A maker of horizontal diffusion furnaces needs a tubular electric heating element, supplied as a complete cassette. It surrounds a quartz process tube in which 200 mm wafers or solar cells are doped, oxidised or annealed. Temperature must be trimmed separately along the length, because the ends lose more heat than the middle.

The cassette lies in two cradles inside an interlocked cabinet and is not bolted down. It runs in room air, day and night, with frequent ramps. The quartz tube holds all process gas. Technicians reach the terminals and temperature probes from above and from one side. The furnace supplies the transformers, controllers, cables and probes.

About 150 a year are built to order. This is a premium product: even heat, cleanliness and long service matter more than price, but tooling must suit the small number.

| Need | Target or limit |
|---|---|
| Working temperature | 200 to 1,350 °C |
| Heating | six separate zones; middle 1,600 mm even to 1 °C after tuning |
| Supply | up to 110 V and 80 A a zone, in 5 V taps; 40 kW in all |
| Process tube | 300 mm outside; at least 8 mm clear all round |
| Casing, set by the furnace | 400 mm diameter, 2,400 mm long |
| Seats for vestibule blocks | 364 mm diameter, 15 mm deep, both ends |
| Height in cabinet | 540 mm at most |
| Mass, for the lifting trolley | 110 kg at most |
| Cable lugs | M6 ring, supply and earth |
| Probes | 3 mm, in M8 x 1 fittings; a control and a cut-out reading in every zone |
| Insulation | 8 mm from live metal to earthed casing, through air or over surfaces; 1 MΩ at 500 V, cold |
| Cleanliness | no copper or zinc parts or plating, no paint |

## Design

**Forty millimetres for heat and insulation**

The casing is 400 mm across and the tube 300. I give the tube 10 mm of air all round, so the bore is 320 and 40 mm of radius is left for heater, insulation and steel.

Insulating brick at about 1,000 kg/m³ would fill 0.10 m³ and weigh about 100 kg. With a steel jacket of some 34 kg it breaks the 110 kg limit. Vacuum-formed high-alumina fibre is far lighter and withstands the wire's temperature. At 0.24 W/mK, with 1,350 °C inside and 370 °C outside, the wall loses 2π × 0.24 × 2.33 × 980 / ln(198.5/160), or about 16 kW. The rest of the installed power is for ramping.

**A wire that fits the supply**

The wire is FeCrAl, which protects itself in air with an alumina scale. I limit its surface load to 2.5 W/cm². Each zone has one unbroken wire running to and fro along the bore, so the hot part has only two welds, at the leads.

A middle zone is 450 mm long, with 39 runs. In 5 mm wire that makes about 17.3 m. Its hot resistance is 1.45 µΩ·m × 17.3 m / 19.6 mm² × 1.04 = 1.33 Ω. At 95 V it takes 71 A and 6.8 kW, just at the surface limit.

For the same power and surface load, 3 mm wire would need 29 m and 204 V. A 7 mm wire would draw about 118 A. Both fall outside the supply.

The end zones are 263 mm long. With 39 runs at the same surface load they would give about 14.8 kW/m, less than the middle's 15.1. They get 47 runs instead: 0.92 Ω at 65 V, 4.6 kW, or 17.5 kW/m. The total is 36 kW. An odd number of runs brings a zone's two leads out at opposite ends.

**Holding a soft, hot wire overhead**

Each run lies in a T-shaped groove, 13.5 mm wide and 6 deep, behind a 6 mm slot. A straight 5 mm wire could drop through, so each run is waved almost 4 mm to either side. That makes it nearly 13 mm wide overall, and it rests on both lips in turn. The wire starts 4.5 mm behind the hot face, with 28.5 mm of fibre behind its groove.

A finished meander cannot enter a plain grooved tube, because its returns straddle the ribs. If it slides in from one end, only the leading returns must pass, and they straddle every second rib. So those ribs are separate: 23 in an end zone and 19 in a middle one. They follow the wire in on dovetails and are cemented.

**Letting each zone grow by itself**

The jacket grows about 17.5 × 10⁻⁶ × 350 K, or 0.6 %. If the whole fibre body were pinned only at its centre, the outermost leads, 1,118 mm away, could shift 7 mm against the steel. Six liners, each pinned at its middle, bring this to about 1 mm at 180 mm. The steel around the leads gives 4 mm lengthwise.

A fibre band lies half in each of two neighbouring liners. This stepped joint leaves no straight path from wire to jacket. The band is cemented in one liner and slides in the other. Two more bands join the end liners to the end rings, and are cemented in both. A groove in either face takes the wire's returns. A run grows about 9 mm and has 6.5 mm of room at each end. Runs held at a lead grow about 8 mm one way; unless the fibre's own growth proves to cover the rest, the bands' grooves must be deeper at their returns.

**Bringing 71 A through the wall**

Leads of 10 mm FeCrAl rod have four times the wire's section, so they make a quarter of its heat per length. They leave beside the top line through alumina bushes. Outside, 25 mm² nickel braids give flexibility and lead to nickel plates.

Terminal banks stand at the zone boundaries, so each lead needs only a short braid. Nineteen steatite blocks carry 38 M6 studs. A fixing nut locks each stud to its block, and the cable lug is clamped above that nut, metal to metal. Ceramic in the clamp could crack or let it loosen. The blocks stand on steel rails with 5 mm of air over the strip at the centreline.

**Probes between live wires**

A 3 mm probe reaches the bore through an alumina guide of 10 mm outside and 7 inside, set in the middle of a fixed rib. The end zones' ribs are narrower than the guide, so they are cut back past it. Six control ports and six limit ports share one side, one of each in every zone. The control probes are duplex, and their second junctions also work the cut-out. In a zone without a limit port, one break could take both readings, and the zone could then overheat unchecked. So zones two and five have limit ports too, at the price of two more probes and their fittings.

**A jacket that passes the leads**

A closed tube cannot slide over upright leads. The jacket is 1.5 mm stainless 304, rolled with an opening of about 48 mm at the top. A strip then closes it and carries the rails. Everything that stands out from the jacket lies within 60° of the top, so the cradles meet smooth steel.

The folded cover shields the terminals and is open between its legs on the service side. The jacket grows about 14 mm between the outermost cover feet, 7 mm each way, and the slots at the cover's screws allow 9 each way.

**Processes for 150 a year**

- Fibre: liners and ribs are sawn from formed tube and strip, and the liners are then milled and drilled. Bands and end rings are routed from board. This needs steps and grooves that a flat cutter can reach.
- Wire: bent from one length, with an inside radius of at least 1.7 diameters. Lead-outs are sawn and forked.
- Sheet steel and nickel: laser-cut flat, then rolled or folded where the part needs it; nut holes are drilled. Cover feet are sawn tube and probe bosses are turned.
- Ceramics: blocks are dry-pressed, without threads or undercuts; guides and bushes are extruded. Their fits allow for firing.
- Bought: braids, dowels, studs, nuts, washers, screws, clinch nuts and rivet nuts.

**Order of assembly**

1. Slide each wire into its liner. Weld on the leads, then fit bushes, ribs and guides.
2. Stack liners, bands and end rings.
3. Weld feet, saddles and rating plate to the jacket, and set the rivet nuts.
4. Slide the jacket on and draw it tight. Weld on strip, dowels and rims.
5. Weld the probe bosses to their plates, tap them, centre them on the ports and weld them down.
6. Weld on the rails. Fit blocks, braids and terminal plates.
7. Fire in air to harden the cement, test the insulation and fit the cover.

**Check against the brief**

| Target | Verdict |
|---|---|
| 200 to 1,350 °C | to be tested; full power only up to 1,200 °C |
| Six zones | met |
| Even to 1 °C over 1,600 mm | four zones cover 1,800 mm; to be tested |
| Supply | met: 95 or 65 V of 110; 71 A and 36 kW hot, about 74 A of 80 and 38 kW of 40 with the wire cold; wire over 5 % low in resistance needs a lower tap |
| Tube clearance | met: 10 mm, against 8 |
| Casing | met: 400 x 2,400 mm |
| End seats | met: 364 x 15 mm |
| Height | met: 486 mm of 540 |
| Mass | met: 92 kg of 110; the 0.093 m³ of fibre could be 190 kg/m³ denser |
| Cable lugs | met: M6 studs for supply and earth |
| Probes | met: a control port and a limit port in every zone, with duplex control probes |
| 8 mm insulation distance | met with whole bushes: the closest is a braid, 9.8 mm above its rail; as it is flexible, its shape must be checked at assembly |
| 1 MΩ at 500 V | to be tested after firing |
| Cleanliness | open: the clinch nuts' alloy contains copper; all other parts and surfaces comply |
| Long service, frequent ramps | not shown; the wire's life at 1,380 °C must be worked out, and tested in ramps |
| Cost | not costed |

Weak spots:

- At each bush the straight distance from lead to steel is only 4 mm, with alumina in it. The bush must be whole, or the 8 mm is lost; wider openings in the steel would remove this risk.
- The 38 clinch nuts are 17-4PH, an alloy with about 4 % copper. The user must clear this, or they must change to 304 weld nuts; no answer is in yet.
- The liners butt when cold and rely on the jacket's growth for room. Their joints need watching in the first firings. Whether the hot face outgrows the jacket in a ramp must be worked out before release, and the liners shortened if so.
- The jacket runs at up to about 370 °C and the cover is open on one side, so safety rests on the cabinet's interlock. Cutting the power does not cool the steel, so the doors must stay locked until it is safe to touch, which lengthens each service stop. The buyer has still to confirm such a lock.
- The cassette is not gas-tight, and a burnt-out one is replaced whole.

design.py (build123d, millimetres) builds the pieces and their assembly, and ends with product, the parts list, where each made piece names the folder of its shop programs. Its other words: bodies: what moves as one, the first standing still; joins: how the copies of a body hold; order: each copy with the way it comes from, and how far; show: about six seconds of the product at work; stands: false if it is held, hung or bolted down; mounted: what a wall, door or bench holds; part_of: the larger machine; yearly: how many are made in a year; spec: the ratings, loads, sizes and flows of such a product.

FILE: design.py
"""Six-zone heating element of a horizontal diffusion furnace. Its axis runs along Y from the loading end; angles count from the top toward +X."""
from math import atan2, cos, degrees, pi, radians, sin, sqrt, tan

from build123d import *


# Casing
LENGTH, JACKET_R = 2400, 200
THIN, THICK = 1.5, 2  # the casing's two sheets
RAIL_BEND, COVER_BEND, TOE_CORNER = 3, 4.5, 3
SEAM, STRIP = 7, 13  # half angles of the jacket's seam, and of the strip that closes it and carries the rails
PLUG_D, PLUG_X, PLUG_PITCH = 6, 32, 100  # holes for the strip's plug welds
RECESS_R, RECESS_DEPTH = 182, 15  # seat of the furnace's vestibule block

BORE_R, BODY_R = 160, JACKET_R - THIN
BAND = RING_T = 35  # a band lies half in the sockets of two liners: a stepped joint that may slide
SOCKET, SOCKET_R, SOCKET_PLAY = BAND / 2, 180, 0.25
TAIL_NECK, TAIL_W, TAIL_H = 6, 10, 6  # dovetail of such a rib
DOWEL_D, DOWEL_L = 10, 16  # pins each liner to the jacket at its middle, so that growth and shrinkage shift no port or lead more than 1.5
CEMENT = 0.2  # a hole in the fibre is so much wider than what it takes

# Zones: an odd number of slots brings the two leads of a zone out at opposite ends
BOUNDS = (THICK + RING_T, 300, 750, 1200, 1650, 2100, LENGTH - THICK - RING_T)
SLOTS, SLOT_W = (47, 39, 39, 39, 39, 47), 6
ZONES = list(zip(BOUNDS, BOUNDS[1:], SLOTS))
FIRST_RIBS = (1, 2, 2, 2, 2, 1)  # the first rib from the top that slides in, so that all ports lie in ribs of the tube itself
RIBS = [[k * 360 / slots for k in range(first, slots, 2)] for first, slots in zip(FIRST_RIBS, SLOTS)]

# Heating circuit: one unbroken wire a zone, on its own transformer tap. Hot, a middle zone has 1.33 ohms at 95 V and an end zone 0.92 at 65 V: 71 A.
# Full power, 2.5 W/cm2 of wire, is for ramps to 1200 C; holding 1350 C takes half of it.
WIRE, WIRE_R = 5, 167
GROOVE_W, GROOVE_H = 13.5, 6  # a T behind each slot, with lips 4 thick before it and 28.5 of fibre behind
WAVE_X, WAVE_PITCH, CREST_R, LEG = 4, 80, 20, 40  # between two straight legs a run is waved, and rests on both lips in turn
NOSE, NOSE_ROOM, NOSE_H = 8.5, 15, 7  # a return stands out into a band's groove; a run grows 9 and has 13
LEAD_D, LEAD_L, FORK_W, FORK_DEPTH = 10, 75, 5.2, 5  # four times the wire's section
LINK_W, LINK_BEND, LINK_LOOP, LINK_DROP = 16, 5, 16, 20  # the braid's slack lets the lead move with its liner

# Terminals; heights count from the axis. They take nickel lugs and glass-insulated nickel cable for 450 C.
RAIL_X, RAIL_Z, DECK_W, RAIL_END, RAIL_FOOT = 42, 208.5, 72, 20, 40  # a rail under each bank, on feet with air below
POLE_X, BLOCK_PITCH = 12, 90
BLOCK_L, BLOCK_W, BLOCK_H = 44, 20, 28
EAR_L, EAR_H, EAR_X, EAR_HOLE = 70, 7, 29, 5
BARRIER_T, BARRIER_H = 4, 50
POCKET_AF, POCKET_H = 10.3, 16  # holds a stud's head against turning, clear of the rail
PLATE_W, PLATE_T, PLATE_END = 16, 2, 10
BUSH_D, BUSH_BORE, BUSH_L, BUSH_Z = 16, 10.5, 27, 190
BUSH_SLOT_W, BUSH_SLOT_L = 18, 24  # a bush goes with the fibre, and clears strip and rail by 4 lengthwise
EARTH_X = -26  # on both end rails
BLOCKS = [y + k * BLOCK_PITCH for y in BOUNDS for k in (-1, 0, 1) if BOUNDS[0] <= y + k * BLOCK_PITCH <= BOUNDS[-1]]
STUDS = [(side * POLE_X, y) for y in BLOCKS for side in (-1, 1)]
BLOCK_SCREWS = [(side * EAR_X, y) for y in BLOCKS for side in (-1, 1)]
LEAD_Y = BLOCK_PITCH / 2
LEADS = [(side * POLE_X, y + side * LEAD_Y) for ends in zip(BOUNDS, BOUNDS[1:]) for side, y in zip((1, -1), ends)]
LINK_STUDS = [(side * POLE_X, y + side * BLOCK_PITCH) for ends in zip(BOUNDS, BOUNDS[1:]) for side, y in zip((1, -1), ends)]
LEAD_Z = sqrt(WIRE_R**2 - POLE_X**2) + WIRE / 2 - FORK_DEPTH
PLUGS = [(side * PLUG_X, y) for side in (-1, 1) for y in range(PLUG_PITCH // 2, LENGTH, PLUG_PITCH)]
DOWELS = [(front + rear) / 2 for front, rear, _ in ZONES]

# Cover
COVER_X, COVER_Z, COVER_CHAMFER, COVER_Y = 75, 285, 18, 20
LEG_W, LEGS = 120, (80, 810, 1590, 2320)
FOOT_ANGLE, FOOT_W, FOOT_CORNER = 23, 15, 3  # square tube; the closed side stands on four like feet
TOE_SLOT_W, TOE_SLOT_L = 5, 22  # the hot jacket grows 14 over the feet, and the slots allow 18
WINDOW = (2.5 - COVER_X, COVER_Z - COVER_CHAMFER + 2.5)  # the windows end in the chamfer, just past its bend

# Thermocouple ports and rating plate. Each zone's control probe is a duplex one, whose second junction works the cut-out, as its limit probe does.
PROBE_ANGLE, PROBES = -38, (270, 525, 975, 1425, 1875, 2130)
BRACKET_W, BRACKET_FRONT, BRACKET_BACK = 18, 55, 14
BRACKET_T, BRACKET_BEND = 4, 5
TAB_W, TAB_H, TAB_Y, TIE_Z = 12, 36, -16, 28
BOSS_D, BOSS_H, BOSS_CHAMFER = 14, 8, 0.5
LIMIT_ANGLE, LIMITS = -54, (65, 525, 845, 1555, 1875, 2335)
PAD_L, PAD_W = 76, 24
SADDLE_TURN, SADDLE_L, SADDLE_W, SADDLE_H, SADDLE_SPAN = 8, 60, 13, 9, 30  # a saddle stands so many degrees above its pad
GUIDE_D, GUIDE_BORE, GUIDE_L = 10, 7, 32  # it shields the probe from the wire, from the hot face to under the steel; a probe of 3 has 2 of play all round
NOTCH_D, NOTCH_R, NOTCH_DEPTH = 20, 162, 40  # an end zone's rib is narrower than a guide, and is cut back past it from the liner's end
PORT_D, JACKET_PORT, PAD_HOLE, BOSS_PROUD = 9, 15, 14.2, 1  # a limit boss is sunk in its pad
WELL_D, WELL_R = 20, 192  # room in the fibre round a boss or a fitting's stem
LABEL_ANGLE, LABEL_Y, LABEL_L, LABEL_W = -37, 175, 70, 40

# ISO metric fasteners; the M6 studs take the ring lugs of the supply and earth cables
M4, M4_CLEAR, M4_HEAD_D, M4_HEAD = 4, 4.5, 8, 3.1
M4_WASHER_D, M4_WASHER_BORE, WAVE = 9, 4.3, 0.5
CLINCH_D, CLINCH_H, CLINCH_HOLE, CLINCH_SHANK = 7.9, 2, 5.4, 0.9
RIVET_NUT_D, RIVET_NUT_L = 6, 10
M6, M6_CLEAR, M6_AF, M6_HEAD, M6_NUT, M8 = 6, 6.6, 10, 4, 5.2, 8
M6_WASHER_D, M6_WASHER_BORE, M6_WASHER = 12, 6.4, 1.6
STUD_L, EARTH_STUD_L, BLOCK_SCREW_L, COVER_SCREW_L = 35, 20, 12, 12
SEAT_Z = RAIL_Z + BLOCK_H + M6_WASHER + M6_NUT  # top of a stud's fixing nut: link, plate and lug are clamped on it, metal to metal
PLATE_Z = SEAT_Z + M6_WASHER

UP = (Align.CENTER, Align.CENTER, Align.MIN)
DOWN = (Align.CENTER, Align.CENTER, Align.MAX)


def around(angle, y, radius=0):
    """A place round the axis, with its z pointing outward."""
    return Pos(0, y, 0) * Rot(0, angle, 0) * Pos(0, 0, radius)


def across(y):
    """The plane across the axis at y. It faces the loading end."""
    return Plane.XZ.offset(-y)


def mirrored(half):
    return [(-x, z) for x, z in reversed(half)] + half


def on_jacket(x):
    return sqrt(JACKET_R**2 - x**2)


def on_rib(angle, y):
    """The place at y on the middle of the rib that lies nearest to this angle."""
    pitch = next(360 / n for front, rear, n in ZONES if front < y < rear)
    return round(angle / pitch) * pitch, y


# Middle lines of the folded sections
TOE_R, TOE_SLOPE = JACKET_R + FOOT_W + THIN / 2, radians(FOOT_ANGLE)
COVER_LINE = mirrored([
    (COVER_X - COVER_CHAMFER, COVER_Z), (COVER_X, COVER_Z - COVER_CHAMFER),
    (COVER_X, TOE_R / cos(TOE_SLOPE) - COVER_X * tan(TOE_SLOPE)),
    (TOE_R * sin(TOE_SLOPE) + FOOT_W / 2 * cos(TOE_SLOPE), TOE_R * cos(TOE_SLOPE) - FOOT_W / 2 * sin(TOE_SLOPE))])
STRIP_R, RAIL_SLOPE = JACKET_R + THIN, atan2(RAIL_X, RAIL_Z - THICK / 2)  # a rail's feet stand square on the strip
RAIL_LINE = mirrored([(RAIL_X, RAIL_Z - THICK / 2), (STRIP_R * sin(RAIL_SLOPE), STRIP_R * cos(RAIL_SLOPE))])
SADDLE_LINE = mirrored([(SADDLE_W / 2, SADDLE_H), (SADDLE_W / 2, THIN / 2), (SADDLE_SPAN / 2, THIN / 2)])
BRACKET_LINE = [(-BRACKET_FRONT, TAB_H), (-BRACKET_FRONT, BRACKET_T / 2), (BRACKET_BACK, BRACKET_T / 2)]
LINK_Y, LEAD_TOP = (LEAD_D + M6_WASHER) / 2, LEAD_Z + LEAD_L
LINK_LINE = [(LINK_Y, LEAD_TOP), (LINK_Y, LEAD_TOP - LINK_DROP), (LINK_Y + LINK_LOOP, LEAD_TOP - LINK_DROP),
             (LINK_Y + LINK_LOOP, SEAT_Z + M6_WASHER / 2), (LEAD_Y + LINK_W / 2, SEAT_Z + M6_WASHER / 2)]

CONTROL_PORTS = [on_rib(PROBE_ANGLE, y) for y in PROBES]
LIMIT_PORTS = [on_rib(LIMIT_ANGLE, y) for y in LIMITS]
PORTS = CONTROL_PORTS + LIMIT_PORTS
FEET = [(side * FOOT_ANGLE, y) for side in (-1, 1) for y in LEGS]


def folded(line, sheet, bend):
    """The section of a folded sheet, from its middle line and inside radius."""
    with BuildSketch() as section:
        with BuildLine():
            FilletPolyline(*line, radius=bend + sheet / 2)
        trace(line_width=sheet)
    return section.sketch


def tube(outside, bore, length):
    with BuildPart() as part:
        with BuildSketch():
            Circle(outside / 2)
            if bore:
                Circle(bore / 2, mode=Mode.SUBTRACT)
        extrude(amount=length)
    return part.part


def drilled(d, depth):
    """The room that a drill leaves: its full diameter to this depth, then its point."""
    with BuildPart() as room:
        Cylinder(d / 2, depth, align=DOWN)
        with Locations((0, 0, -depth)):
            Cone(0, d / 2, d / 2 / tan(radians(118 / 2)), align=DOWN)
    return room.part


def slotted_ring(slots):
    with BuildSketch() as section:
        Circle(BODY_R)
        Circle(BORE_R, mode=Mode.SUBTRACT)
        with PolarLocations(WIRE_R, slots, start_angle=90 + 180 / slots):
            Rectangle(GROOVE_H, GROOVE_W, mode=Mode.SUBTRACT)
            Rectangle(2 * GROOVE_H, SLOT_W, align=(Align.MAX, Align.CENTER), mode=Mode.SUBTRACT)
    return section.sketch


def rib_room(slots):
    """All that lies between the two slots beside the top, and a dovetail behind it."""
    corner, middle = (Vector(x, z).rotate(Axis.Z, -180 / slots) for x, z in ((-GROOVE_W / 2, WIRE_R + GROOVE_H / 2), (0, WIRE_R)))
    with BuildSketch() as room:
        Polygon(*mirrored([(TAIL_W / 2, corner.Y + TAIL_H), (TAIL_NECK / 2, corner.Y), (corner.X, corner.Y), (middle.X, middle.Y)]), (0, 0), align=None)
    return room.sketch


def liner_section(zone):
    ring, room = slotted_ring(SLOTS[zone]), rib_room(SLOTS[zone])
    with BuildSketch() as section:
        add(ring)
        with Locations(*[Rot(0, 0, -angle) for angle in RIBS[zone]]):
            add(room, mode=Mode.SUBTRACT)
    return section.sketch


def rib_section(zone):
    ring, room = slotted_ring(SLOTS[zone]), rib_room(SLOTS[zone])
    with BuildSketch() as section:
        add(room)
        offset(amount=-CEMENT / 2, kind=Kind.INTERSECTION)
        add(ring, mode=Mode.INTERSECT)
    return section.sketch


def liner_holes(zone):
    """Place, diameter and depth of a liner's holes. Those of probes and leads are stepped, and open into the bore."""
    front, rear, _ = ZONES[zone]
    through = JACKET_R - BORE_R + 2
    port = ((WELL_D, JACKET_R - WELL_R), (GUIDE_D + CEMENT, through))
    lead = ((BUSH_D + CEMENT, JACKET_R - BUSH_Z), (LEAD_D + CEMENT, through))
    return ([(around(angle, y - front, JACKET_R), *step) for angle, y in PORTS if front < y < rear for step in port]
            + [(Pos(x, y - front, JACKET_R), *step) for x, y in LEADS if front < y < rear for step in lead]
            + [(Pos(0, DOWELS[zone] - front, JACKET_R), DOWEL_D + CEMENT, DOWEL_L)])


def liner_notches(zone, end):
    """The places, at this end of a liner, of the ribs that are cut back for a guide."""
    front, rear, _ = ZONES[zone]
    return [around(angle, end, NOTCH_R) for angle, y in PORTS if front < y < rear and abs(y - front - end) < NOTCH_DEPTH]


def liner(zone):
    front, rear, _ = ZONES[zone]
    section = liner_section(zone)
    holes = [place * drilled(d, depth) for place, d, depth in liner_holes(zone)]
    with BuildPart() as body:
        with BuildSketch(across(0)):
            add(section)
        extrude(amount=front - rear)
        with BuildSketch(across(0), across(rear - front - SOCKET)):
            Circle(SOCKET_R)
        extrude(amount=-SOCKET, mode=Mode.SUBTRACT)
        for notch in liner_notches(zone, 0) + liner_notches(zone, rear - front):
            with Locations(notch * Rot(90, 0, 0)):
                Cylinder(NOTCH_D / 2, 2 * NOTCH_DEPTH, mode=Mode.SUBTRACT)
        for hole in holes:
            add(hole, mode=Mode.SUBTRACT)
    return body.part


def make_front_liner():
    return liner(0)


def make_outer_liner():
    return liner(1)


def make_front_centre_liner():
    return liner(2)


def make_rear_centre_liner():
    return liner(3)


def make_rear_liner():
    return liner(5)


def rib(zone):
    front, rear, _ = ZONES[zone]
    section = rib_section(zone)
    with BuildPart() as part:
        with BuildSketch(across(SOCKET)):
            add(section)
        extrude(amount=front - rear + BAND)
    return part.part


def make_end_rib():
    return rib(0)


def make_middle_rib():
    return rib(1)


def make_band():
    """It closes the slots' ends, and carries the wire's returns in a groove on either face."""
    with BuildPart() as band:
        Cylinder(SOCKET_R - SOCKET_PLAY, BAND, align=UP)
        Hole(BORE_R)
        with BuildSketch(Plane.XY, Plane.XY.offset(BAND - NOSE_ROOM)):
            Circle(WIRE_R + NOSE_H / 2)
            Circle(WIRE_R - NOSE_H / 2, mode=Mode.SUBTRACT)
        extrude(amount=NOSE_ROOM, mode=Mode.SUBTRACT)
    return band.part


def make_end_ring():
    with BuildPart() as ring:
        Cylinder(BODY_R, RING_T, align=UP)
        Cylinder(SOCKET_R, SOCKET, align=UP, mode=Mode.SUBTRACT)
        with Locations((0, 0, RING_T)):
            CounterBoreHole(BORE_R, RECESS_R, RECESS_DEPTH - THICK)
    return ring.part


def meander_line(zone):
    """The wire's middle line: from the front lead to and fro through all slots, with half-round returns, to the rear lead."""
    front, rear, slots = ZONES[zone]
    length, return_r = rear - front, WIRE_R * sin(pi / slots)
    turn_y, leg_y, tail_y = SOCKET - NOSE + WIRE / 2 + return_r, SOCKET + LEG, LEAD_Y - LEAD_D / 2 - 1
    tail_x = (POLE_X - return_r) / cos(pi / slots)
    crests = round((length - 2 * leg_y) / WAVE_PITCH)
    wave = [((-1) ** k * WAVE_X, leg_y + (k + 0.5) * (length - 2 * leg_y) / crests) for k in range(crests)]
    runs = []
    for i in range(slots):
        start = [(tail_x, tail_y), (tail_x, leg_y)] if i == 0 else [(0, turn_y), (0, leg_y)]
        end = [(-tail_x, length - leg_y), (-tail_x, length - tail_y)] if i == slots - 1 else [(0, length - leg_y), (0, length - turn_y)]
        slot = Plane(around((i + 0.5) * 360 / slots, 0, WIRE_R))
        runs.append([slot.from_local_coords(corner) for corner in start + wave + end][::(-1) ** i])
    with BuildLine() as line:
        for run in runs:
            FilletPolyline(*run, radius=CREST_R)
        for run, following in zip(runs, runs[1:]):
            TangentArc(run[-1], following[0], tangent=run[-1] - run[-2])
    return line.wire()


def meander(zone):
    line = meander_line(zone)
    with BuildPart() as wire:
        with BuildSketch(Plane(line @ 0, z_dir=line % 0)):
            Circle(WIRE / 2)
        sweep(path=line)
    return wire.part


def make_end_meander():
    return meander(0)


def make_middle_meander():
    return meander(1)


def make_lead_out():
    """Its fork sits astride the wire's end, and is filled with weld from the bore."""
    with BuildPart() as lead:
        Cylinder(LEAD_D / 2, LEAD_L, align=UP)
        Box(FORK_W, LEAD_D, FORK_DEPTH, align=UP, mode=Mode.SUBTRACT)
    return lead.part


def make_link():
    """One pressed end is lap-welded to the lead-out; the other takes a washer's place under the plate."""
    section = folded(LINK_LINE, M6_WASHER, LINK_BEND)
    with BuildPart() as link:
        with BuildSketch(Plane.YZ):
            add(section)
        extrude(amount=LINK_W / 2, both=True)
        with Locations((0, LEAD_Y, PLATE_Z)):
            Hole(M6_CLEAR / 2, M6_WASHER)
    return link.part


def make_bush():
    return tube(BUSH_D, BUSH_BORE, BUSH_L)


def make_dowel():
    return tube(DOWEL_D, 0, DOWEL_L)


def make_terminal_block():
    with BuildPart() as block:
        with BuildSketch(Plane.XZ):
            for width, height in ((EAR_L, EAR_H), (BLOCK_L, BLOCK_H), (BARRIER_T, BARRIER_H)):
                Rectangle(width, height, align=(Align.CENTER, Align.MIN))
        extrude(amount=BLOCK_W / 2, both=True)
        fillet(block.edges().filter_by(Axis.Y).group_by(Axis.Z)[1:], 1)
        with BuildSketch():
            with GridLocations(2 * POLE_X, 0, 2, 1):
                RegularPolygon(POCKET_AF / 2, 6, major_radius=False)
        extrude(amount=POCKET_H, mode=Mode.SUBTRACT)
        with GridLocations(2 * POLE_X, 0, 2, 1):
            Hole(M6_CLEAR / 2)
        with GridLocations(2 * EAR_X, 0, 2, 1):
            Hole(EAR_HOLE / 2)
    return block.part


def terminal_plate(studs):
    with BuildPart() as plate:
        with BuildSketch():
            RectangleRounded(PLATE_W, (studs - 1) * BLOCK_PITCH + 2 * PLATE_END, 3)
            with GridLocations(0, BLOCK_PITCH, 1, studs):
                Circle(M6_CLEAR / 2, mode=Mode.SUBTRACT)
        extrude(amount=PLATE_T)
    return plate.part


def make_long_plate():
    return terminal_plate(3)


def make_short_plate():
    """An end bank serves one zone, so its second plate is a spare pole."""
    return terminal_plate(2)


def rolled(radius, half_angle):
    """The section of a thin sheet that is rolled to this outer radius, even about the top."""
    with BuildSketch() as section:
        with BuildLine():
            CenterArc((0, 0), radius - THIN / 2, 90 - half_angle, 2 * half_angle)
        trace(line_width=THIN)
    return section.sketch


def make_jacket():
    section = rolled(JACKET_R, 180 - SEAM)
    with BuildPart() as jacket:
        with BuildSketch(across(THICK)):
            add(section, rotation=180)
        extrude(amount=-(LENGTH - 2 * THICK))
        with Locations(*[around(angle, y, JACKET_R) for angle, y in PORTS]):
            Hole(JACKET_PORT / 2, 2 * THIN)
    return jacket.part


def make_seam_strip():
    section = rolled(STRIP_R, STRIP)
    with BuildPart() as strip:
        with BuildSketch(across(THICK)):
            add(section)
        extrude(amount=-(LENGTH - 2 * THICK))
        with BuildSketch(*[Plane(around(degrees(x / JACKET_R), y, JACKET_R)) for x, y in LEADS]):
            SlotOverall(BUSH_SLOT_L, BUSH_SLOT_W, rotation=90)
        extrude(amount=2 * THIN, both=True, mode=Mode.SUBTRACT)
        with Locations(*[around(degrees(x / JACKET_R), y, STRIP_R) for x, y in PLUGS]):
            Hole(PLUG_D / 2, 2 * THIN)
        with Locations(*[(0, y, STRIP_R) for y in DOWELS]):
            Hole((DOWEL_D + CEMENT) / 2)
    return strip.part


def make_rim():
    return tube(2 * JACKET_R, 2 * RECESS_R, THICK)


def rail_layout(blocks):
    """From a rail's middle: its length, the places of its feet, and those of its bushes, clinch nuts and earth stud."""
    rows = [(k - (blocks - 1) / 2) * BLOCK_PITCH for k in range(blocks)]
    feet = [y + LEAD_Y for y in rows[:-1]]
    bushes = list(zip((POLE_X, -POLE_X), reversed(feet)))
    nuts = [(side * EAR_X, y) for y in rows for side in (-1, 1)]
    return rows[-1] - rows[0] + 2 * RAIL_END, feet, bushes, nuts, [(EARTH_X, 0)] * (blocks == 2)


def rail(blocks):
    length, feet, bushes, nuts, earth = rail_layout(blocks)
    section = folded(RAIL_LINE, THICK, RAIL_BEND)
    with BuildPart() as part:
        with BuildSketch(*[across(y) for y in feet]):
            add(section)
        extrude(amount=RAIL_FOOT / 2, both=True)
        with BuildSketch(Plane.XY.offset(RAIL_Z)):
            RectangleRounded(DECK_W, length, TOE_CORNER)
        extrude(amount=-THICK)
        with BuildSketch(Plane.XY.offset(RAIL_Z)):
            with Locations(*bushes):
                SlotOverall(BUSH_SLOT_L, BUSH_SLOT_W, rotation=90)
            for place, d in [(nut, CLINCH_HOLE) for nut in nuts] + [(stud, M6_CLEAR) for stud in earth]:
                with Locations(place):
                    Circle(d / 2)
        extrude(amount=-THICK, mode=Mode.SUBTRACT)
    return part.part


def make_rail():
    return rail(3)


def make_end_rail():
    return rail(2)


def make_cover():
    section = folded(COVER_LINE, THIN, COVER_BEND)
    with BuildPart() as cover:
        with BuildSketch(across(COVER_Y)):
            add(section)
        extrude(amount=-(LENGTH - 2 * COVER_Y))
        for front, rear in zip(LEGS, LEGS[1:]):
            with Locations(Pos(WINDOW[0], (front + rear) / 2, WINDOW[1]) * Rot(0, -45, 0)):
                Box(COVER_Z / 2, rear - front - LEG_W, COVER_Z / 2, align=(Align.MAX, Align.CENTER, Align.CENTER), mode=Mode.SUBTRACT)
        fillet([edge for edge in cover.edges() if edge.length < 2 * THIN and abs(edge.center().X) > COVER_LINE[-1][0] - 0.1], TOE_CORNER)
        with BuildSketch(*[Plane(around(angle, y, TOE_R)) for angle, y in FEET]):
            SlotOverall(TOE_SLOT_L, TOE_SLOT_W, rotation=90)
        extrude(amount=THIN, both=True, mode=Mode.SUBTRACT)
    return cover.part


def make_cover_foot():
    with BuildPart() as foot:
        with BuildSketch(Plane.XZ), Locations((0, FOOT_W / 2)):
            RectangleRounded(FOOT_W, FOOT_W, FOOT_CORNER)
            offset(amount=-THICK, mode=Mode.SUBTRACT)
        extrude(amount=LEG_W / 2, both=True)
        with Locations((0, 0, FOOT_W)):
            Hole(RIVET_NUT_D / 2, 2 * THICK)
    return foot.part


def make_probe_bracket():
    section = folded(BRACKET_LINE, BRACKET_T, BRACKET_BEND)
    with BuildPart() as bracket:
        with BuildSketch(Plane.YZ):
            add(section)
        extrude(amount=BRACKET_W / 2, both=True)
        with Locations((0, TAB_Y, 0)), GridLocations(TAB_W + BRACKET_W, 0, 2, 1):
            Box(BRACKET_W, BRACKET_FRONT, TAB_H, align=(Align.CENTER, Align.MAX, Align.MIN), mode=Mode.SUBTRACT)
        Hole(PORT_D / 2)
        with Locations(Pos(0, 0, TIE_Z) * Rot(90, 0, 0)):
            Hole(M4_CLEAR / 2)  # for the tie of the probe's cable
    return bracket.part


def make_probe_boss():
    with BuildPart() as boss:
        Cylinder(BOSS_D / 2, BOSS_H, align=UP)
        chamfer(boss.edges().sort_by(Axis.Z)[-1], BOSS_CHAMFER)
        Hole(M8 / 2)  # ISO metric fine M8 x 1, for the probe's compression fitting
    return boss.part


def patch(outline):
    """A thin plate of this outline, rolled to lie on top of the jacket."""
    section = rolled(JACKET_R + THIN, 10)
    with BuildPart() as plate:
        with BuildSketch(Plane.XZ):
            add(section)
        extrude(amount=outline.bounding_box().size.Y, both=True)
        extrude(outline, amount=2 * JACKET_R, mode=Mode.INTERSECT)
    return plate.part


def pad_outline():
    with BuildSketch() as outline:
        SlotOverall(PAD_L, PAD_W, rotation=90)
        Circle(PAD_HOLE / 2, mode=Mode.SUBTRACT)
    return outline.sketch


def label_outline():
    with BuildSketch() as outline:
        RectangleRounded(LABEL_W, LABEL_L, 2)
    return outline.sketch


def make_probe_pad():
    return patch(pad_outline())


def make_rating_plate():
    return patch(label_outline())


def make_probe_saddle():
    section = folded(SADDLE_LINE, THIN, THIN)
    with BuildPart() as saddle:
        with BuildSketch(Plane.XZ):
            add(section)
        extrude(amount=SADDLE_L / 2, both=True)
    return saddle.part


def make_probe_guide():
    return tube(GUIDE_D, GUIDE_BORE, GUIDE_L)


def make_stud(length):
    with BuildPart() as bolt:
        with BuildSketch():
            RegularPolygon(M6_AF / 2, 6, major_radius=False)
        extrude(amount=M6_HEAD)
        Cylinder(M6 / 2, length, align=DOWN)
    return bolt.part


def make_nut():
    with BuildPart() as nut:
        with BuildSketch():
            RegularPolygon(M6_AF / 2, 6, major_radius=False)
            Circle(M6 / 2, mode=Mode.SUBTRACT)
        extrude(amount=M6_NUT)
    return nut.part


def make_washer(thickness):
    return tube(M6_WASHER_D, M6_WASHER_BORE, thickness)


def make_screw(length):
    with BuildPart() as screw:
        Cylinder(M4_HEAD_D / 2, M4_HEAD, align=UP)
        fillet(screw.edges().sort_by(Axis.Z)[-1], 1.5)
        Cylinder(M4 / 2, length, align=DOWN)
        with Locations((0, 0, M4_HEAD)), PolarLocations(0, 2, angular_range=180):
            Box(M4, M4 / 4, M4, mode=Mode.SUBTRACT)
    return screw.part


def make_screw_washer():
    return tube(M4_WASHER_D, M4_WASHER_BORE, WAVE)


def make_clinch_nut():
    with BuildPart() as nut:
        Cylinder(CLINCH_D / 2, CLINCH_H, align=UP)
        Cylinder(CLINCH_HOLE / 2, CLINCH_SHANK, align=DOWN)
        Hole(M4 / 2)
    return nut.part


def make_rivet_nut():
    return tube(RIVET_NUT_D, M4, RIVET_NUT_L)


if __name__ == "__main__":
    axis = Pos(0, 0, JACKET_R)
    ends = (axis * Rot(90, 0, 0), axis * Pos(0, LENGTH, 0) * Rot(-90, 0, 0))
    zones = [axis * Pos(0, front, 0) for front, _, _ in ZONES]
    leads = [axis * Pos(x, y, 0) * Rot(0, 0, 180 * (x < 0)) for x, y in LEADS]
    end_rails = [lead * Pos(-POLE_X, 0, 0) for lead in (leads[0], leads[-1])]
    poles = [axis * Pos(x, y, 0) for x, y in STUDS]
    earths = [place * Pos(EARTH_X, 0, RAIL_Z) for place in end_rails]
    bases = [pole * Pos(0, 0, RAIL_Z + BLOCK_H) for pole in poles] + earths
    clamps = [pole * Pos(0, 0, PLATE_Z + PLATE_T) for pole in poles] + [earth * Pos(0, 0, M6_WASHER + M6_NUT) for earth in earths]  # a cable's lug goes here
    ears = [axis * Pos(x, y, RAIL_Z + EAR_H) for x, y in BLOCK_SCREWS]
    toes = [axis * around(angle, y, TOE_R + THIN / 2) for angle, y in FEET]

    def copies(piece, places):
        return [place * piece for place in places]

    def at(ports, radius=0):
        return [axis * around(angle, y, radius) for angle, y in ports]

    assembly = Compound(children=[
        zones[0] * make_front_liner(),  # Front liner-1
        *copies(make_outer_liner(), (zones[1], zones[4])),  # Outer liner
        zones[2] * make_front_centre_liner(),  # Front centre liner-1
        zones[3] * make_rear_centre_liner(),  # Rear centre liner-1
        zones[5] * make_rear_liner(),  # Rear liner-1
        *copies(make_end_rib(), [zones[k] * around(angle, 0) for k in (0, 5) for angle in RIBS[k]]),  # End rib
        *copies(make_middle_rib(), [zones[k] * around(angle, 0) for k in (1, 2, 3, 4) for angle in RIBS[k]]),  # Middle rib
        *copies(make_band(), [axis * Pos(0, y + SOCKET, 0) * Rot(90, 0, 0) for y in BOUNDS]),  # Band
        *copies(make_end_ring(), [end * Pos(0, 0, -BOUNDS[0]) for end in ends]),  # End ring
        *copies(make_end_meander(), (zones[0], zones[-1])),  # End meander
        *copies(make_middle_meander(), zones[1:-1]),  # Middle meander
        *copies(make_lead_out(), [lead * Pos(0, 0, LEAD_Z) for lead in leads]),  # Lead-out
        *copies(make_link(), leads),  # Link
        *copies(make_bush(), [lead * Pos(0, 0, BUSH_Z) for lead in leads]),  # Bush
        axis * make_jacket(),  # Jacket-1
        axis * make_seam_strip(),  # Seam strip-1
        *copies(make_dowel(), [axis * Pos(0, y, STRIP_R - DOWEL_L) for y in DOWELS]),  # Dowel
        *copies(make_rim(), [end * Pos(0, 0, -THICK) for end in ends]),  # Rim
        *copies(make_rail(), zones[1:]),  # Rail
        *copies(make_end_rail(), end_rails),  # End rail
        *copies(make_terminal_block(), [axis * Pos(0, y, RAIL_Z) for y in BLOCKS]),  # Terminal block
        *copies(make_clinch_nut(), [ear * Pos(0, 0, -EAR_H - THICK) * Rot(180, 0, 0) for ear in ears]),  # Clinch nut
        *copies(make_screw_washer(), ears),  # Block washer
        *copies(make_screw(BLOCK_SCREW_L), [ear * Pos(0, 0, WAVE) for ear in ears]),  # Block screw
        *copies(make_stud(STUD_L), [pole * Pos(0, 0, RAIL_Z + POCKET_H) * Rot(180, 0, 0) for pole in poles]),  # Stud
        *copies(make_stud(EARTH_STUD_L), [earth * Pos(0, 0, -THICK) * Rot(180, 0, 0) for earth in earths]),  # Earth stud
        *copies(make_washer(M6_WASHER), bases),  # Base washer
        *copies(make_nut(), [base * Pos(0, 0, M6_WASHER) for base in bases]),  # Fixing nut
        *copies(make_washer(M6_WASHER), [axis * Pos(x, y, SEAT_Z) for x, y in STUDS if (x, y) not in LINK_STUDS]),  # Seat washer
        *copies(make_long_plate(), [zone * Pos(x, 0, PLATE_Z) for zone in zones[1:] for x in (-POLE_X, POLE_X)]),  # Long plate
        *copies(make_short_plate(), [place * Pos(x, 0, PLATE_Z) for place in end_rails for x in (-POLE_X, POLE_X)]),  # Short plate
        *copies(make_washer(M6_WASHER), clamps),  # Washer
        *copies(make_washer(WAVE), [clamp * Pos(0, 0, M6_WASHER) for clamp in clamps]),  # Spring washer
        *copies(make_nut(), [clamp * Pos(0, 0, M6_WASHER + WAVE) for clamp in clamps]),  # Lug nut
        *copies(make_cover_foot(), at(FEET, JACKET_R)),  # Cover foot
        axis * make_cover(),  # Cover-1
        *copies(make_rivet_nut(), [toe * Pos(0, 0, -THIN) * Rot(180, 0, 0) for toe in toes]),  # Rivet nut
        *copies(make_screw_washer(), toes),  # Cover washer
        *copies(make_screw(COVER_SCREW_L), [toe * Pos(0, 0, WAVE) for toe in toes]),  # Cover screw
        *copies(make_probe_bracket(), at(CONTROL_PORTS, JACKET_R)),  # Probe bracket
        *copies(make_probe_boss(), at(CONTROL_PORTS, JACKET_R + BRACKET_T)),  # Probe boss
        *copies(make_probe_pad(), at(LIMIT_PORTS)),  # Probe pad
        *copies(make_probe_boss(), at(LIMIT_PORTS, JACKET_R + THIN + BOSS_PROUD - BOSS_H)),  # Limit boss
        *copies(make_probe_saddle(), at([(angle + SADDLE_TURN, y) for angle, y in LIMIT_PORTS], on_jacket(SADDLE_W / 2 + 1.5 * THIN))),  # Probe saddle
        *copies(make_probe_guide(), at(PORTS, BORE_R)),  # Probe guide
        axis * around(LABEL_ANGLE, LABEL_Y) * make_rating_plate(),  # Rating plate-1
    ])


def names(piece, places):
    return [f"{piece}-{i + 1}" for i in range(len(places))]


def put(copies, way, travel):
    return {"put": copies, "from": way, "travel": travel}


def outward(angle):
    return [sin(radians(angle)), 0, cos(radians(angle))]


def laid_round(copies, angles):
    """One step for each direction from which these copies come."""
    return [put([copy for copy, a in zip(copies, angles) if a == angle], outward(angle), 30) for angle in sorted(set(angles))]


def paired(first, second, how):
    return [[a, b, how] for a, b in zip(first, second)]


def made(folder, material, finish):
    return {"folder": folder, "material": material, "finish": finish}


def holders(plates, bosses, ports):
    """Each boss is welded to its plate and tapped; then the plate is centred on its port."""
    return [step for plate, boss, (angle, _) in zip(plates, bosses, ports) for step in (
        {"group": plate, "steps": [{"put": [plate]}, put([boss], outward(angle), 50)]}, put([f"@{plate}"], outward(angle), 50))]


def zone_steps(zone):
    """The wire slides into its liner on a mandrel, a return through each wide channel. Its leads are welded on, and a rib follows each return."""
    own, way, travel = slice(2 * zone, 2 * zone + 2), FRONT if FIRST_RIBS[zone] == 1 else REAR, BOUNDS[zone + 1] - BOUNDS[zone] + 20
    return [{"group": liners[zone], "steps": [
        {"put": [liners[zone]]}, put([meanders[zone]], way, travel), put(lead[own], TOP, 60), put(bush[own], TOP, 60),
        put([copy for copy, liner in zip(ribs, rib_liners) if liner == liners[zone]], way, travel),
        *[put([copy], outward(angle), 40) for copy, (angle, y) in zip(guide, PORTS) if BOUNDS[zone] < y < BOUNDS[zone + 1]]]},
        put([f"@{liners[zone]}"], REAR, 50), put([band[zone + 1]], REAR, 50)]


FIBRE = "ceramic fibre board"  # vacuum-formed, pre-fired high-alumina fibre for 1600 C
ALLOY = "kanthal FeCrAl"  # in a grade for 1425 C
NICKEL, STEEL = "nickel alloy 200", "stainless steel 304"
STEATITE, ALUMINA = "ceramic steatite", "ceramic Al2O3"
GLOW = "#f5a868 ceramic"
TOP, BELOW, FRONT, REAR = [0, 0, 1], [0, 0, -1], [0, -1, 0], [0, 1, 0]
liners = ["Front liner-1", "Outer liner-1", "Front centre liner-1", "Rear centre liner-1", "Outer liner-2", "Rear liner-1"]
meanders = ["End meander-1", *names("Middle meander", ZONES[1:-1]), "End meander-2"]
end_ribs = names("End rib", RIBS[0] + RIBS[-1])
ribs = end_ribs[:len(RIBS[0])] + names("Middle rib", sum(RIBS[1:-1], [])) + end_ribs[len(RIBS[0]):]
rib_liners = [copy for copy, angles in zip(liners, RIBS) for _ in angles]
band, dowel, guide = names("Band", BOUNDS), names("Dowel", DOWELS), names("Probe guide", PORTS)
lead, link, bush = (names(piece, LEADS) for piece in ("Lead-out", "Link", "Bush"))
rails, earth_stud = ["End rail-1", *names("Rail", BOUNDS[1:-1]), "End rail-2"], ["Earth stud-1", "Earth stud-2"]
plates = names("Long plate", LEADS[1:-1]) + names("Short plate", range(4))
foot, bracket, boss = names("Cover foot", FEET), names("Probe bracket", PROBES), names("Probe boss", PROBES)
pad, limit_boss, saddle = (names(piece, LIMITS) for piece in ("Probe pad", "Limit boss", "Probe saddle"))
clinch_nut, rivet_nut = names("Clinch nut", BLOCK_SCREWS), names("Rivet nut", FEET)
nut_rails = [rail for _, y in BLOCK_SCREWS for rail, bound in zip(rails, BOUNDS) if abs(y - bound) <= BLOCK_PITCH]
port_liners = [copy for _, y in PORTS for copy, (front, rear, _) in zip(liners, ZONES) if front < y < rear]
foot_angles = [angle for angle, _ in FEET]
clamp_stack = ("Washer", "Spring washer", "Lug nut")
base_washer, fixing_nut = names("Base washer", STUDS + earth_stud), names("Fixing nut", STUDS + earth_stud)

product = {
    "name": "Diffusion furnace heating element",
    "yearly": 150,
    "part_of": "horizontal diffusion furnace",
    "stands": False,
    "mounted": ["Jacket-1"],  # it lies in the furnace's two cradles and is not bolted
    "pieces": {
        "Front liner": made("front_liner", FIBRE, GLOW),
        "Outer liner": made("outer_liner", FIBRE, GLOW),
        "Front centre liner": made("front_centre_liner", FIBRE, GLOW),
        "Rear centre liner": made("rear_centre_liner", FIBRE, GLOW),
        "Rear liner": made("rear_liner", FIBRE, GLOW),
        "End rib": made("end_rib", FIBRE, GLOW),
        "Middle rib": made("middle_rib", FIBRE, GLOW),
        "Band": made("band", FIBRE, GLOW),
        "End ring": made("end_ring", FIBRE, "#9a9ea8 ceramic"),
        "End meander": made("end_meander", ALLOY, "dark grey steel"),
        "Middle meander": made("middle_meander", ALLOY, "dark grey steel"),
        "Lead-out": made("lead_out", ALLOY, "dark grey steel"),
        "Long plate": made("long_plate", NICKEL, "nickel"),
        "Short plate": made("short_plate", NICKEL, "nickel"),
        "Bush": made("bush", ALUMINA, "white ceramic"),
        "Terminal block": made("terminal_block", STEATITE, "white ceramic"),
        "Probe guide": made("probe_guide", ALUMINA, "white ceramic"),
        "Jacket": made("jacket", STEEL, "stainless steel"),
        "Seam strip": made("seam_strip", STEEL, "stainless steel"),
        "Rim": made("rim", STEEL, "stainless steel"),
        "Rail": made("rail", STEEL, "stainless steel"),
        "End rail": made("end_rail", STEEL, "stainless steel"),
        "Cover": made("cover", STEEL, "stainless steel"),
        "Cover foot": made("cover_foot", STEEL, "stainless steel"),
        "Probe bracket": made("probe_bracket", STEEL, "stainless steel"),
        "Probe boss": made("probe_boss", STEEL, "dark grey steel"),
        "Limit boss": made("probe_boss", STEEL, "stainless steel"),
        "Probe pad": made("probe_pad", STEEL, "stainless steel"),
        "Probe saddle": made("probe_saddle", STEEL, "stainless steel"),
        "Rating plate": made("rating_plate", STEEL, "stainless steel"),
        "Link": {"bought": "nickel braid 25 mm2, 16 x 90, with pressed ends and one M6 hole", "material": NICKEL, "finish": "nickel", "grams": 19},
        "Rivet nut": {"bought": "blind rivet nut M4 x 6 x 10, flush head", "material": STEEL, "finish": "stainless steel", "grams": 1.2,
                      "threads": [{"male": False, "d": M4, "pitch": 0.7, "from": [0, 0, RIVET_NUT_L / 2], "to": [0, 0, RIVET_NUT_L]}]},
        "Clinch nut": {"bought": "CLINCH M4", "material": "stainless steel 17-4PH", "finish": "stainless steel"},  # harder than the rail
        **{piece: {"bought": size, "material": STEEL, "finish": "stainless steel"} for piece, size in {
            "Stud": f"ISO4017 M6x{STUD_L}", "Earth stud": f"ISO4017 M6x{EARTH_STUD_L}", "Washer": "ISO7089 M6", "Spring washer": "DIN137 M6",
            "Base washer": "ISO7089 M6", "Seat washer": "ISO7089 M6", "Fixing nut": "ISO4032 M6", "Lug nut": "ISO4032 M6",
            "Dowel": f"ISO2338 {DOWEL_D}x{DOWEL_L}", "Block screw": f"ISO7045 M4x{BLOCK_SCREW_L}", "Block washer": "DIN137 M4",
            "Cover screw": f"ISO7045 M4x{COVER_SCREW_L}", "Cover washer": "DIN137 M4"}.items()},
    },
    "bodies": {"cassette": []},
    "joins": [
        # The circuit: a TIG weld at either end of a lead-out
        *paired(lead, [copy for copy in meanders for _ in range(2)], "weld"), *paired(link, lead, "weld"),
        # The casing: TIG stitches and plug welds
        *[[copy, "Jacket-1", "weld"] for copy in ["Rim-1", "Rim-2", "Seam strip-1", "Rating plate-1", *foot, *bracket, *pad, *saddle]],
        *[[copy, "Seam strip-1", "weld"] for copy in dowel + rails],
        *paired(boss + limit_boss, bracket + pad, "weld"), *paired(earth_stud, (rails[0], rails[-1]), "weld"),
        # Captive nuts: the rail flows into a clinch nut's groove, and a rivet nut is upset behind the wall
        *paired(clinch_nut, nut_rails, "press"), *paired(rivet_nut, foot, "crimp"),
        *paired(band, liners + liners[-1:], "glue"), *paired(["End ring-1", "End ring-2"], (band[0], band[-1]), "glue"),
        *paired(ribs, rib_liners, "glue"), *paired(guide, port_liners, "glue"), *paired(bush, [copy for copy in liners for _ in range(2)], "glue"),
    ],
    "order": [
        {"put": ["End ring-1"]}, put(band[:1], REAR, 50), *[step for zone in range(len(ZONES)) for step in zone_steps(zone)], put(["End ring-2"], REAR, 50),
        {"group": "casing", "steps": [
            {"put": ["Jacket-1"]}, *laid_round(foot, foot_angles), *laid_round(rivet_nut, foot_angles),
            *laid_round(saddle, [angle + SADDLE_TURN for angle, _ in LIMIT_PORTS]), put(["Rating plate-1"], outward(LABEL_ANGLE), 20)]},
        put(["@casing"], FRONT, LENGTH + 50), put(["Seam strip-1"], TOP, 60), put(dowel, TOP, 30), put(["Rim-1"], FRONT, 20), put(["Rim-2"], REAR, 20),
        *holders(bracket + pad, boss + limit_boss, PORTS),
        {"group": "rails", "steps": [{"put": rails}, put(clinch_nut + earth_stud, BELOW, 30)]},
        put(["@rails"], TOP, 60),
        {"group": "blocks", "steps": [
            {"put": names("Terminal block", BLOCKS)}, put(names("Stud", STUDS), BELOW, 60), put(base_washer[:-2], TOP, 40), put(fixing_nut[:-2], TOP, 40)]},
        put(["@blocks"], TOP, 60), *[put(names(piece, BLOCK_SCREWS), TOP, 60) for piece in ("Block washer", "Block screw")],
        put(base_washer[-2:], TOP, 30), put(fixing_nut[-2:], TOP, 30), put(link, TOP, 50), put(names("Seat washer", STUDS[len(LINK_STUDS):]), TOP, 30),
        *[put(names(piece, STUDS + earth_stud)[-2:], TOP, 30) for piece in clamp_stack],
        put(plates, TOP, 30), *[put(names(piece, STUDS), TOP, 30) for piece in clamp_stack],
        put(["Cover-1"], TOP, 100), *laid_round(names("Cover washer", FEET), foot_angles), *laid_round(names("Cover screw", FEET), foot_angles),
    ],
    "show": [{"light": False, "seconds": 1}, {"light": True, "seconds": 5}],
    "spec": {
        "size": [2 * JACKET_R, LENGTH, JACKET_R + COVER_Z + THIN / 2], "grams": 92000, "wafer": 200, "range_c": [200, 1350],
        # The furnace holds each zone's transformer, fuse and thyristor, and the over-temperature contactor
        "volts": 95, "watts": 36000,
        "hot": dict.fromkeys(meanders, 1380) | dict.fromkeys(lead, 1200),
        "mates": [["Front liner-1", "bore 320 for process tube 300"], ["End ring-1", "vestibule block recess 364"], ["End ring-2", "vestibule block recess 364"],
                  ["Jacket-1", "cradle 400"], ["Stud-1", "M6"], ["Earth stud-1", "M6"], ["Probe boss-1", "M8x1"], ["Limit boss-1", "M8x1"]],
    },
}
